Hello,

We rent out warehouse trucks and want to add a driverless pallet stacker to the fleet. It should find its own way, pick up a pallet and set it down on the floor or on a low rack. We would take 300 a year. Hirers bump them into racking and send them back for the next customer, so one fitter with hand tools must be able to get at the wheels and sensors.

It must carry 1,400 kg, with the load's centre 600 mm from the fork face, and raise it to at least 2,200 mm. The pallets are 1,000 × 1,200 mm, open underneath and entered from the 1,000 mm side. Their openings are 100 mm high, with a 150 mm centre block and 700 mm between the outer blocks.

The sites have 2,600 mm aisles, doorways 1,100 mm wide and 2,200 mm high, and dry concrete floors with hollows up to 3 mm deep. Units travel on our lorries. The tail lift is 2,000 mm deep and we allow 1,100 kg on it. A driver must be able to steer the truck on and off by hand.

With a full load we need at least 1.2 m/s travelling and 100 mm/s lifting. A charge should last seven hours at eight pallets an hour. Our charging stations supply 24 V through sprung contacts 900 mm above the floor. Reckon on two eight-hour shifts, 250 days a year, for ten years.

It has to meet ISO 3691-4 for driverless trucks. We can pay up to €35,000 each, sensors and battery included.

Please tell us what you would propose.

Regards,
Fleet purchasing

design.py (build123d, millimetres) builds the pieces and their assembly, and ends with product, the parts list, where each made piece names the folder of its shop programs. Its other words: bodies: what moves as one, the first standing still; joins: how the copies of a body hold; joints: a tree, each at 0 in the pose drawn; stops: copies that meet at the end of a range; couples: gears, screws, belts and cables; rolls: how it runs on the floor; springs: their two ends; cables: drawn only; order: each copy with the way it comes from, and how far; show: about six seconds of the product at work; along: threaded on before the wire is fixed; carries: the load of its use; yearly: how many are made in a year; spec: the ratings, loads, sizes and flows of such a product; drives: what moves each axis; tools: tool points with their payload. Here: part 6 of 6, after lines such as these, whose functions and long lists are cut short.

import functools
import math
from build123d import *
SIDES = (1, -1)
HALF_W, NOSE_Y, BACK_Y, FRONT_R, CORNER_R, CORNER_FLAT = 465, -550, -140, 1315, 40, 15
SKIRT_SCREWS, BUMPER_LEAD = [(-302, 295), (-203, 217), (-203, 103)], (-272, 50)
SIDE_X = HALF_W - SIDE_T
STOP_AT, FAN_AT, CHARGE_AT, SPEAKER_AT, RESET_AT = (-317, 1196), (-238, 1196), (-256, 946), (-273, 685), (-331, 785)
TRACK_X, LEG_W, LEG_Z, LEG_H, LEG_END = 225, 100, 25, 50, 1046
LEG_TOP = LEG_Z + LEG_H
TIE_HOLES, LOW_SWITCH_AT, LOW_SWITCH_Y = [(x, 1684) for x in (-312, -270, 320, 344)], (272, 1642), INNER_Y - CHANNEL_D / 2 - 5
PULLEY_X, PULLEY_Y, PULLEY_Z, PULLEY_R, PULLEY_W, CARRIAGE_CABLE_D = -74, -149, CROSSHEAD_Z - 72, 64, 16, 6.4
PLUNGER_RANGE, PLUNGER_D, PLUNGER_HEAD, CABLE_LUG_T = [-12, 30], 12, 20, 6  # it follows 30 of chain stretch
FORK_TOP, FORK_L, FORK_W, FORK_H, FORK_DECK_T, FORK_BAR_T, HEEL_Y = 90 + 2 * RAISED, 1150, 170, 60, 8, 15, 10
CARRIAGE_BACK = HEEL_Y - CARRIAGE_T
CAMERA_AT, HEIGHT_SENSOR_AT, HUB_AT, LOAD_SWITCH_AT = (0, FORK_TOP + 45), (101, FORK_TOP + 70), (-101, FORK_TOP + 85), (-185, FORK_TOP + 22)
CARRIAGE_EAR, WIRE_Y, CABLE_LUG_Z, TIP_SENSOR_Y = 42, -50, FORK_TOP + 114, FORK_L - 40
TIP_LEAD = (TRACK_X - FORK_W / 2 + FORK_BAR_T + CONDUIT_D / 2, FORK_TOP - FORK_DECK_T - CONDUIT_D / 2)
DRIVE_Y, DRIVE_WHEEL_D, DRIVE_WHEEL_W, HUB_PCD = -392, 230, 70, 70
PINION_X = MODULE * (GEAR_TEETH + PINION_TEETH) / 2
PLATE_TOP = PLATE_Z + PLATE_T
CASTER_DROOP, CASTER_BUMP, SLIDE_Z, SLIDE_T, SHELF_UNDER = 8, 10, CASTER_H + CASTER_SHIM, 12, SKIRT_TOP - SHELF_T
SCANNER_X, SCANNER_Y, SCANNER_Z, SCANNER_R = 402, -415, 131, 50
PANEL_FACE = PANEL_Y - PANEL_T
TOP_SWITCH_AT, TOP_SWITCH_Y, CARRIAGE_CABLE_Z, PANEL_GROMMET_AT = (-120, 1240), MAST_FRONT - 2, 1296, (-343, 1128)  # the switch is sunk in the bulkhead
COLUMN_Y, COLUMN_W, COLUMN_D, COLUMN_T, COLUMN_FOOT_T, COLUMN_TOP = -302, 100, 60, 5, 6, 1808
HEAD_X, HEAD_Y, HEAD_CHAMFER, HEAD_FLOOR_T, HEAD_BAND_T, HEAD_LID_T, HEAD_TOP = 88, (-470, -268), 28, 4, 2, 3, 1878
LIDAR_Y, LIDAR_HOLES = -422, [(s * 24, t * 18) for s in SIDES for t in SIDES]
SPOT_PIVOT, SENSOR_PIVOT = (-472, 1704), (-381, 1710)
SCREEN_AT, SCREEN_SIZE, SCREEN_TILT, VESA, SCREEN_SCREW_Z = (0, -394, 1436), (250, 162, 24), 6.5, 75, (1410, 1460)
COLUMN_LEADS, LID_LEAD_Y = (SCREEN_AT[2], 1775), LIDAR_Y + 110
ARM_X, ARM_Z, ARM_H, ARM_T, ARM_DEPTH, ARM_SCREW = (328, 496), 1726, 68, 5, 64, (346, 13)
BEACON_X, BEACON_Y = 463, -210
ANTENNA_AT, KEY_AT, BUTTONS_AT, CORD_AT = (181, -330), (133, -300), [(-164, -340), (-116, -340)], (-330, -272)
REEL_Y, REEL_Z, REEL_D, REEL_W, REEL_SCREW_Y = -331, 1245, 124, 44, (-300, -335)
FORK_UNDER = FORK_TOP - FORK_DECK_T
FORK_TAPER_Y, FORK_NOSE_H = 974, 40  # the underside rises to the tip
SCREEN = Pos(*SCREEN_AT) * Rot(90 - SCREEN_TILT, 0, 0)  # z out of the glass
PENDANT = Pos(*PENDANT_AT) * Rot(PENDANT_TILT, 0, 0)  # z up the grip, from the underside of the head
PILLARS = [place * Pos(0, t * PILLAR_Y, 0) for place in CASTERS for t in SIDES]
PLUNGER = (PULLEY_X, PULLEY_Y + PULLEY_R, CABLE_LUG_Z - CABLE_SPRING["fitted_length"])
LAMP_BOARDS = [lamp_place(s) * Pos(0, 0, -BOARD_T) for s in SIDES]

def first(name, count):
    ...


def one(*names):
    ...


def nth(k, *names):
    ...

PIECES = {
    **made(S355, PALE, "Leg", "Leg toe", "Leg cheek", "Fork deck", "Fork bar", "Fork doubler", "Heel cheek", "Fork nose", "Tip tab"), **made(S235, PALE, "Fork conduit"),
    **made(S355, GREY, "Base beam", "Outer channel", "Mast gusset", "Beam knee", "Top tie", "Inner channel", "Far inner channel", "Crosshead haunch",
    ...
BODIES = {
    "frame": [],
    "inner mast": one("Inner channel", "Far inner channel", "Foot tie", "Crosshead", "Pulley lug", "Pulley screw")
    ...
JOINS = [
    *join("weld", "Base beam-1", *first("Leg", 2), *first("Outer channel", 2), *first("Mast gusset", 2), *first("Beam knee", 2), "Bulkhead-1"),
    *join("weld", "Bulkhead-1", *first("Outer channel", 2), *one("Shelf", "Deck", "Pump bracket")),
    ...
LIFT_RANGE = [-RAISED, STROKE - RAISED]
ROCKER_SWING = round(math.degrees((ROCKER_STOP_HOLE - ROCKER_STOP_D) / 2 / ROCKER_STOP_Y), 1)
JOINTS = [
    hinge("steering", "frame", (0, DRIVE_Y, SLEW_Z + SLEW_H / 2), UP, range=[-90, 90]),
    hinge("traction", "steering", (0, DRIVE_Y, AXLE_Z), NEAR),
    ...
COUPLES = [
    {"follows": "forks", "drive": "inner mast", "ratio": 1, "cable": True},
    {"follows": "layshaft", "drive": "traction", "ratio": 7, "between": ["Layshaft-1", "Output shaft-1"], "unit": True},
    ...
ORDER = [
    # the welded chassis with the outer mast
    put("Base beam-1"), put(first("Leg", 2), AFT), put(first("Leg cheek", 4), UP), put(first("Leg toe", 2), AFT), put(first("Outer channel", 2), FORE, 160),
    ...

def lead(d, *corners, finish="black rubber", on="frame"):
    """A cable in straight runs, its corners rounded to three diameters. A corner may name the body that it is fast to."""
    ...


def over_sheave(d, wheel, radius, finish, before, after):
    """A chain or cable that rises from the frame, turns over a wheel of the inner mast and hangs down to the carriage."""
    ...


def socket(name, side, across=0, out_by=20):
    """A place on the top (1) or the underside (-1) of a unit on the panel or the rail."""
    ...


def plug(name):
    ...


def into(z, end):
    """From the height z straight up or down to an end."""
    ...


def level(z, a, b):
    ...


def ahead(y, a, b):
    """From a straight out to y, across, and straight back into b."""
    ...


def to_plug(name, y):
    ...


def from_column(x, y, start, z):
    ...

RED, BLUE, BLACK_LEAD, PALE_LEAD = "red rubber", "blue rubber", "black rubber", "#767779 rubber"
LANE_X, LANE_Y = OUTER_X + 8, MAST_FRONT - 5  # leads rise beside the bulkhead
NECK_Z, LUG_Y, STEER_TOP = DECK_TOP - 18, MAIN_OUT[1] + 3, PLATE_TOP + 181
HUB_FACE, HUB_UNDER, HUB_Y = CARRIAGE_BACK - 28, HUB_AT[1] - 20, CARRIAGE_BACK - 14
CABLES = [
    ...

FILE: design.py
    # up the column
    lead(6, socket("Ethernet switch", 1, -12, 42), (13, COLUMN_Y - 6, 1340), (0, LID_LEAD_Y, 1840), (0, LID_LEAD_Y, HEAD_TOP + 14), (0, LIDAR_Y + 82.5, HEAD_TOP + 14)),
    lead(6, socket("Ethernet switch", 1, -12, 28), (13, COLUMN_Y + 8, 1340), (4, COLUMN_Y + 8, 1775), (4, SENSOR_PIVOT[0], 1775), (4, SENSOR_PIVOT[0], SENSOR_PIVOT[1] + 12)),
    lead(5, *from_column(-8, 8, socket("Navigation computer", 1, 88, 52), 1302), (-4, COLUMN_Y + 8, 1775), (-4, -410, 1775), (-4, SPOT_PIVOT[0] + 25, 1758)),
    lead(7, *from_column(-4, -2, socket("Navigation computer", 1, 76, 52), 1290), (0, COLUMN_Y - 2, SCREEN_AT[2]), tuple((SCREEN * Pos(0, 0, -SCREEN_SIZE[2])).position)),
    # stop circuit
    *(lead(4, *level(1280, (x, y, NECK_Z), socket("Safety controller", 1, across, 78))) for (x, y), across in zip(BUTTONS_AT, (-10, -24))),
    lead(7, tuple((PENDANT * Pos(0, 0, -200)).position), (*CORD_AT, 1360), (*CORD_AT, REEL_Z + 19), finish="#e3c234 rubber"),
    lead(7, (CORD_AT[0] + REEL_W / 2, REEL_Y, REEL_Z), (-280, REEL_Y, REEL_Z), (-280, REEL_Y, 1298), *into(1298, socket("Safety controller", 1, 0, 66))),
    lead(5, socket("Safety controller", -1, -28, 38), socket("Traction controller", 1, -45, 38)),
    lead(5, *level(882, socket("Safety controller", -1, -28, 52), socket("Steering drive", 1, -46, 31))),
    lead(5, *level(1092, (PINION_X, DRIVE_Y, PLATE_TOP + 224), socket("Safety controller", -1, 28, 84))),
    lead(4, (HALF_W - 45, CHARGE_AT[0], CHARGE_AT[1] - 18), (405, CHARGE_AT[0], CHARGE_AT[1] - 18), (405, -356, 1000), (330, -356, 1102),
         *into(1102, socket("Safety controller", -1, 2, 62))),
    lead(4, *into(1114, socket("Charge contactor", 1, -8, 48))[::-1], (-380, -340, 1114), (-320, -336, 1102), *into(1102, socket("Safety controller", -1, -6, 68))),
    lead(4, (TOP_SWITCH_AT[0], TOP_SWITCH_Y - 50, TOP_SWITCH_AT[1]), (TOP_SWITCH_AT[0], -302, TOP_SWITCH_AT[1]), (-79, -302, TOP_SWITCH_AT[1])),
    lead(4, (LOW_SWITCH_AT[0], LOW_SWITCH_Y - 50, LOW_SWITCH_AT[1]), (LOW_SWITCH_AT[0], -284, LOW_SWITCH_AT[1]), (LANE_X, -250, LOW_SWITCH_AT[1]), (LANE_X, -221, 1600), (LANE_X, -221, 1292),
         (LANE_X, -340, 1292), *into(1292, socket("Safety controller", 1, 20, 76))),
    *(row for s, across in zip(SIDES, (10, -10)) for row in [
        lead(5, (s * (SIDE_X - 46), *STOP_AT), (s * 385, *STOP_AT), (s * 330, -362, 1138), *into(1138, socket("Safety controller", -1, across + 8, 82))),
        lead(6, (s * 385, SCANNER_Y + 43, 195), (s * 385, -330, 195), (s * LANE_X, -290, 195), (s * LANE_X, LANE_Y, 195), (s * LANE_X, LANE_Y, 1126), (s * LANE_X, -352, 1126),
             *into(1126, socket("Safety controller", -1, across, 72)))]),
    lead(4, (-HALF_W - 0.4, *BUMPER_LEAD), (-LANE_X - 4, *BUMPER_LEAD), (-LANE_X - 4, BUMPER_LEAD[0], 110), (-LANE_X, LANE_Y + 12, 150), (-LANE_X, LANE_Y + 12, 1132),
         (-LANE_X, -285, 1132), (-LANE_X + 14, -300, 1132), (-LANE_X + 30, -342, 1112), *into(1112, socket("Safety controller", -1, -26, 60))),
    # lamps, fan and speaker
    *(row for s, side, board in zip(SIDES, ("near", "far"), LAMP_BOARDS) for row in [
        lead(4, tuple((board * Pos(0, 0, -4)).position), tuple((board * Pos(0, 0, -40)).position), (s * 300, -385, 1117), *to_plug(side + " lamp", -385)),
        lead(4, (s * BEACON_X, BEACON_Y, ARM_Z + 16), (s * BEACON_X, BEACON_Y, ARM_Z - 8), (s * LANE_X, -226, ARM_Z - 8),
             (s * LANE_X, -226, 1270), (s * 362, -250, 1240), (s * 362, -406, 1200), (s * 270, -406, 1117), *to_plug(side + " beacon", -406), finish=PALE_LEAD)]),
    lead(4, (SIDE_X - 25, FAN_AT[0] - 30, FAN_AT[1] - 30), (400, FAN_AT[0] - 30, FAN_AT[1] - 30), (330, -330, plug("fan")[2]), *to_plug("fan", -330)),
    lead(4, (SIDE_X - 32, *SPEAKER_AT), (400, *SPEAKER_AT), (400, SPEAKER_AT[0], 880), (350, -295, 1002), *into(1002, socket("Navigation computer", -1, 70, 45))),
    # to the carriage, and on it
    over_sheave(CARRIAGE_CABLE_D, (PULLEY_X, PULLEY_Y, PULLEY_Z), PULLEY_R, "black rubber",
                [*into(CARRIAGE_CABLE_Z, socket("Ethernet switch", 1, 8, 35))[::-1], (PULLEY_X, PANEL_FACE - 35, CARRIAGE_CABLE_Z),
                 (PULLEY_X, PULLEY_Y - PULLEY_R, CARRIAGE_CABLE_Z), (PULLEY_X, PULLEY_Y - PULLEY_R, 1400)],
                [(*PLUNGER[:2], CABLE_LUG_Z + 60), (*PLUNGER[:2], FORK_TOP - 6, "cable plunger"), *into(FORK_TOP - 6, (HUB_AT[0], HUB_Y, HUB_UNDER))]),
    lead(5, *ahead(CARRIAGE_BACK - 44, (CAMERA_AT[0], CARRIAGE_BACK - 3, CAMERA_AT[1]), (HUB_AT[0] + 29, HUB_FACE, HUB_AT[1] - 10)), on="forks"),
    lead(5, *ahead(CARRIAGE_BACK - 78, (HEIGHT_SENSOR_AT[0], CARRIAGE_BACK - 60, HEIGHT_SENSOR_AT[1]), (-40, HUB_Y, HUB_AT[1] + 10)), (HUB_AT[0] + 35, HUB_Y, HUB_AT[1] + 10), on="forks"),
    lead(4, *ahead(CARRIAGE_BACK - 44, (LOAD_SWITCH_AT[0], HEEL_Y - 52, LOAD_SWITCH_AT[1]), (HUB_AT[0] - 24, HUB_FACE, HUB_AT[1] - 10)), on="forks"),
    *(lead(4, (s * TRACK_X, HEEL_Y + TIP_SENSOR_Y - 22, FORK_UNDER - FORK_NOSE_H / 2), (s * TRACK_X, HEEL_Y + TIP_SENSOR_Y - 40, FORK_UNDER - FORK_NOSE_H / 2),
           (s * TIP_LEAD[0], LEG_END + 6, TIP_LEAD[1]),
           (s * TIP_LEAD[0], HUB_Y, TIP_LEAD[1]), (s * TIP_LEAD[0], HUB_Y, 460), *into(460, (HUB_AT[0] + s * 20, HUB_Y, HUB_UNDER)), on="forks") for s in SIDES),
    lead(1.2, (HEIGHT_SENSOR_AT[0], WIRE_Y, LEG_TOP + 18), (HEIGHT_SENSOR_AT[0], WIRE_Y, HEIGHT_SENSOR_AT[1] - 35, "forks"), finish="steel"),
]
PAYLOAD = 1400
product = {
    "name": "Driverless pallet stacker, 1,400 kg",
    "yearly": 300,
    "pieces": PIECES,
    "bodies": BODIES,
    "joins": JOINS,
    "joints": JOINTS,
    "couples": COUPLES,
    "stops": [{"joint": "inner mast", "at": LIFT_RANGE[0], "between": ["Piston-1", "Cylinder foot-1"]}, {"joint": "inner mast", "at": LIFT_RANGE[1], "between": ["Piston-1", "Gland-1"]},
              *({"joint": f"rocker {k}", "at": s * ROCKER_SWING, "between": nth(2 * k, "Rocker plate", "Rocker stop")} for k in (1, 2) for s in SIDES),
              *({"joint": f"caster slide {k}", "at": end, "between": nth(2 * k, "Caster guide", name)} for k in (1, 2)
                for end, name in [(-CASTER_DROOP, "Pillar washer"), (CASTER_BUMP, "Caster pillar")]),
              *({"joint": "cable plunger", "at": end, "between": one(name, "Cable lug")} for end, name in zip(PLUNGER_RANGE, ("Plunger circlip", "Cable plunger")))],
    "springs": [*({"copy": f"Caster spring-{k}", "from": ["frame", [x, y, SHELF_UNDER]], "to": [f"caster slide {(k + 1) // 2}", [x, y, SLIDE_Z + SLIDE_T]]}
                  for k, (x, y, _) in enumerate((place.position for place in PILLARS), 1)),
                {"copy": "Cable spring-1", "from": ["forks", [*PLUNGER[:2], CABLE_LUG_Z]], "to": ["cable plunger", list(PLUNGER)]}],
    "drives": [
        # 1.27 N m x 40 x 5 at 80%; 4.5 N m x 28 at 92%; two 40 mm bores at 160 bar and 8.7 l/min
        {"joint": "steering", "by": ["Steering stator-1", "Steering rotor-1"], "rated": 200, "peak": 500, "speed": 60, "brake": False},
        {"joint": "traction", "by": ["Traction stator-1", "Traction rotor-1"], "rated": 115, "peak": 330, "speed": 688, "brake": True},
        {"joint": "inner mast", "by": ["Cylinder tube-1", "Piston rod-1"], "rated": 36000, "peak": 40000, "speed": 58, "brake": True},
    ],
    "tools": [{"on": "Fork deck-1", "at": [0, HEEL_Y + 600, FORK_TOP], "payload_kg": PAYLOAD}],  # the pallet lies on both forks
    "rolls": {"along": [0, 1, 0], "driven_by": "traction",
              "wheels": [["traction", "Drive tyre-1"], *([f"load wheel {k}", f"Wheel tyre-{k}"] for k in range(1, 5)), *([f"caster wheel {k}", f"Caster wheel-{k}"] for k in (1, 2))]},
    "cables": CABLES,
    "order": ORDER,
    "show": [{"move": {"inner mast": LIFT_RANGE[0]}, "seconds": 0.8}, {"move": {"traction": -300}, "seconds": 1.2}, {"light": True, "seconds": 0.2},
             {"move": {"inner mast": LIFT_RANGE[1]}, "seconds": 2}, {"move": {"inner mast": 0}, "seconds": 1.2}, {"move": {"traction": 0}, "seconds": 1},
             {"move": {"steering": 90}, "seconds": 0.6}, {"move": {"steering": 0}, "seconds": 0.6}],
    "carries": [{"on": first("Fork deck", 2), "newtons": round(PAYLOAD * 9.81)}],
    "spec": {"size": [998, 1751, 1940], "grams": 930000, "volts": 24, "run_hours": 7, "loads": [{"in": tube, "bar": 160} for tube in first("Cylinder tube", 2)]},
}
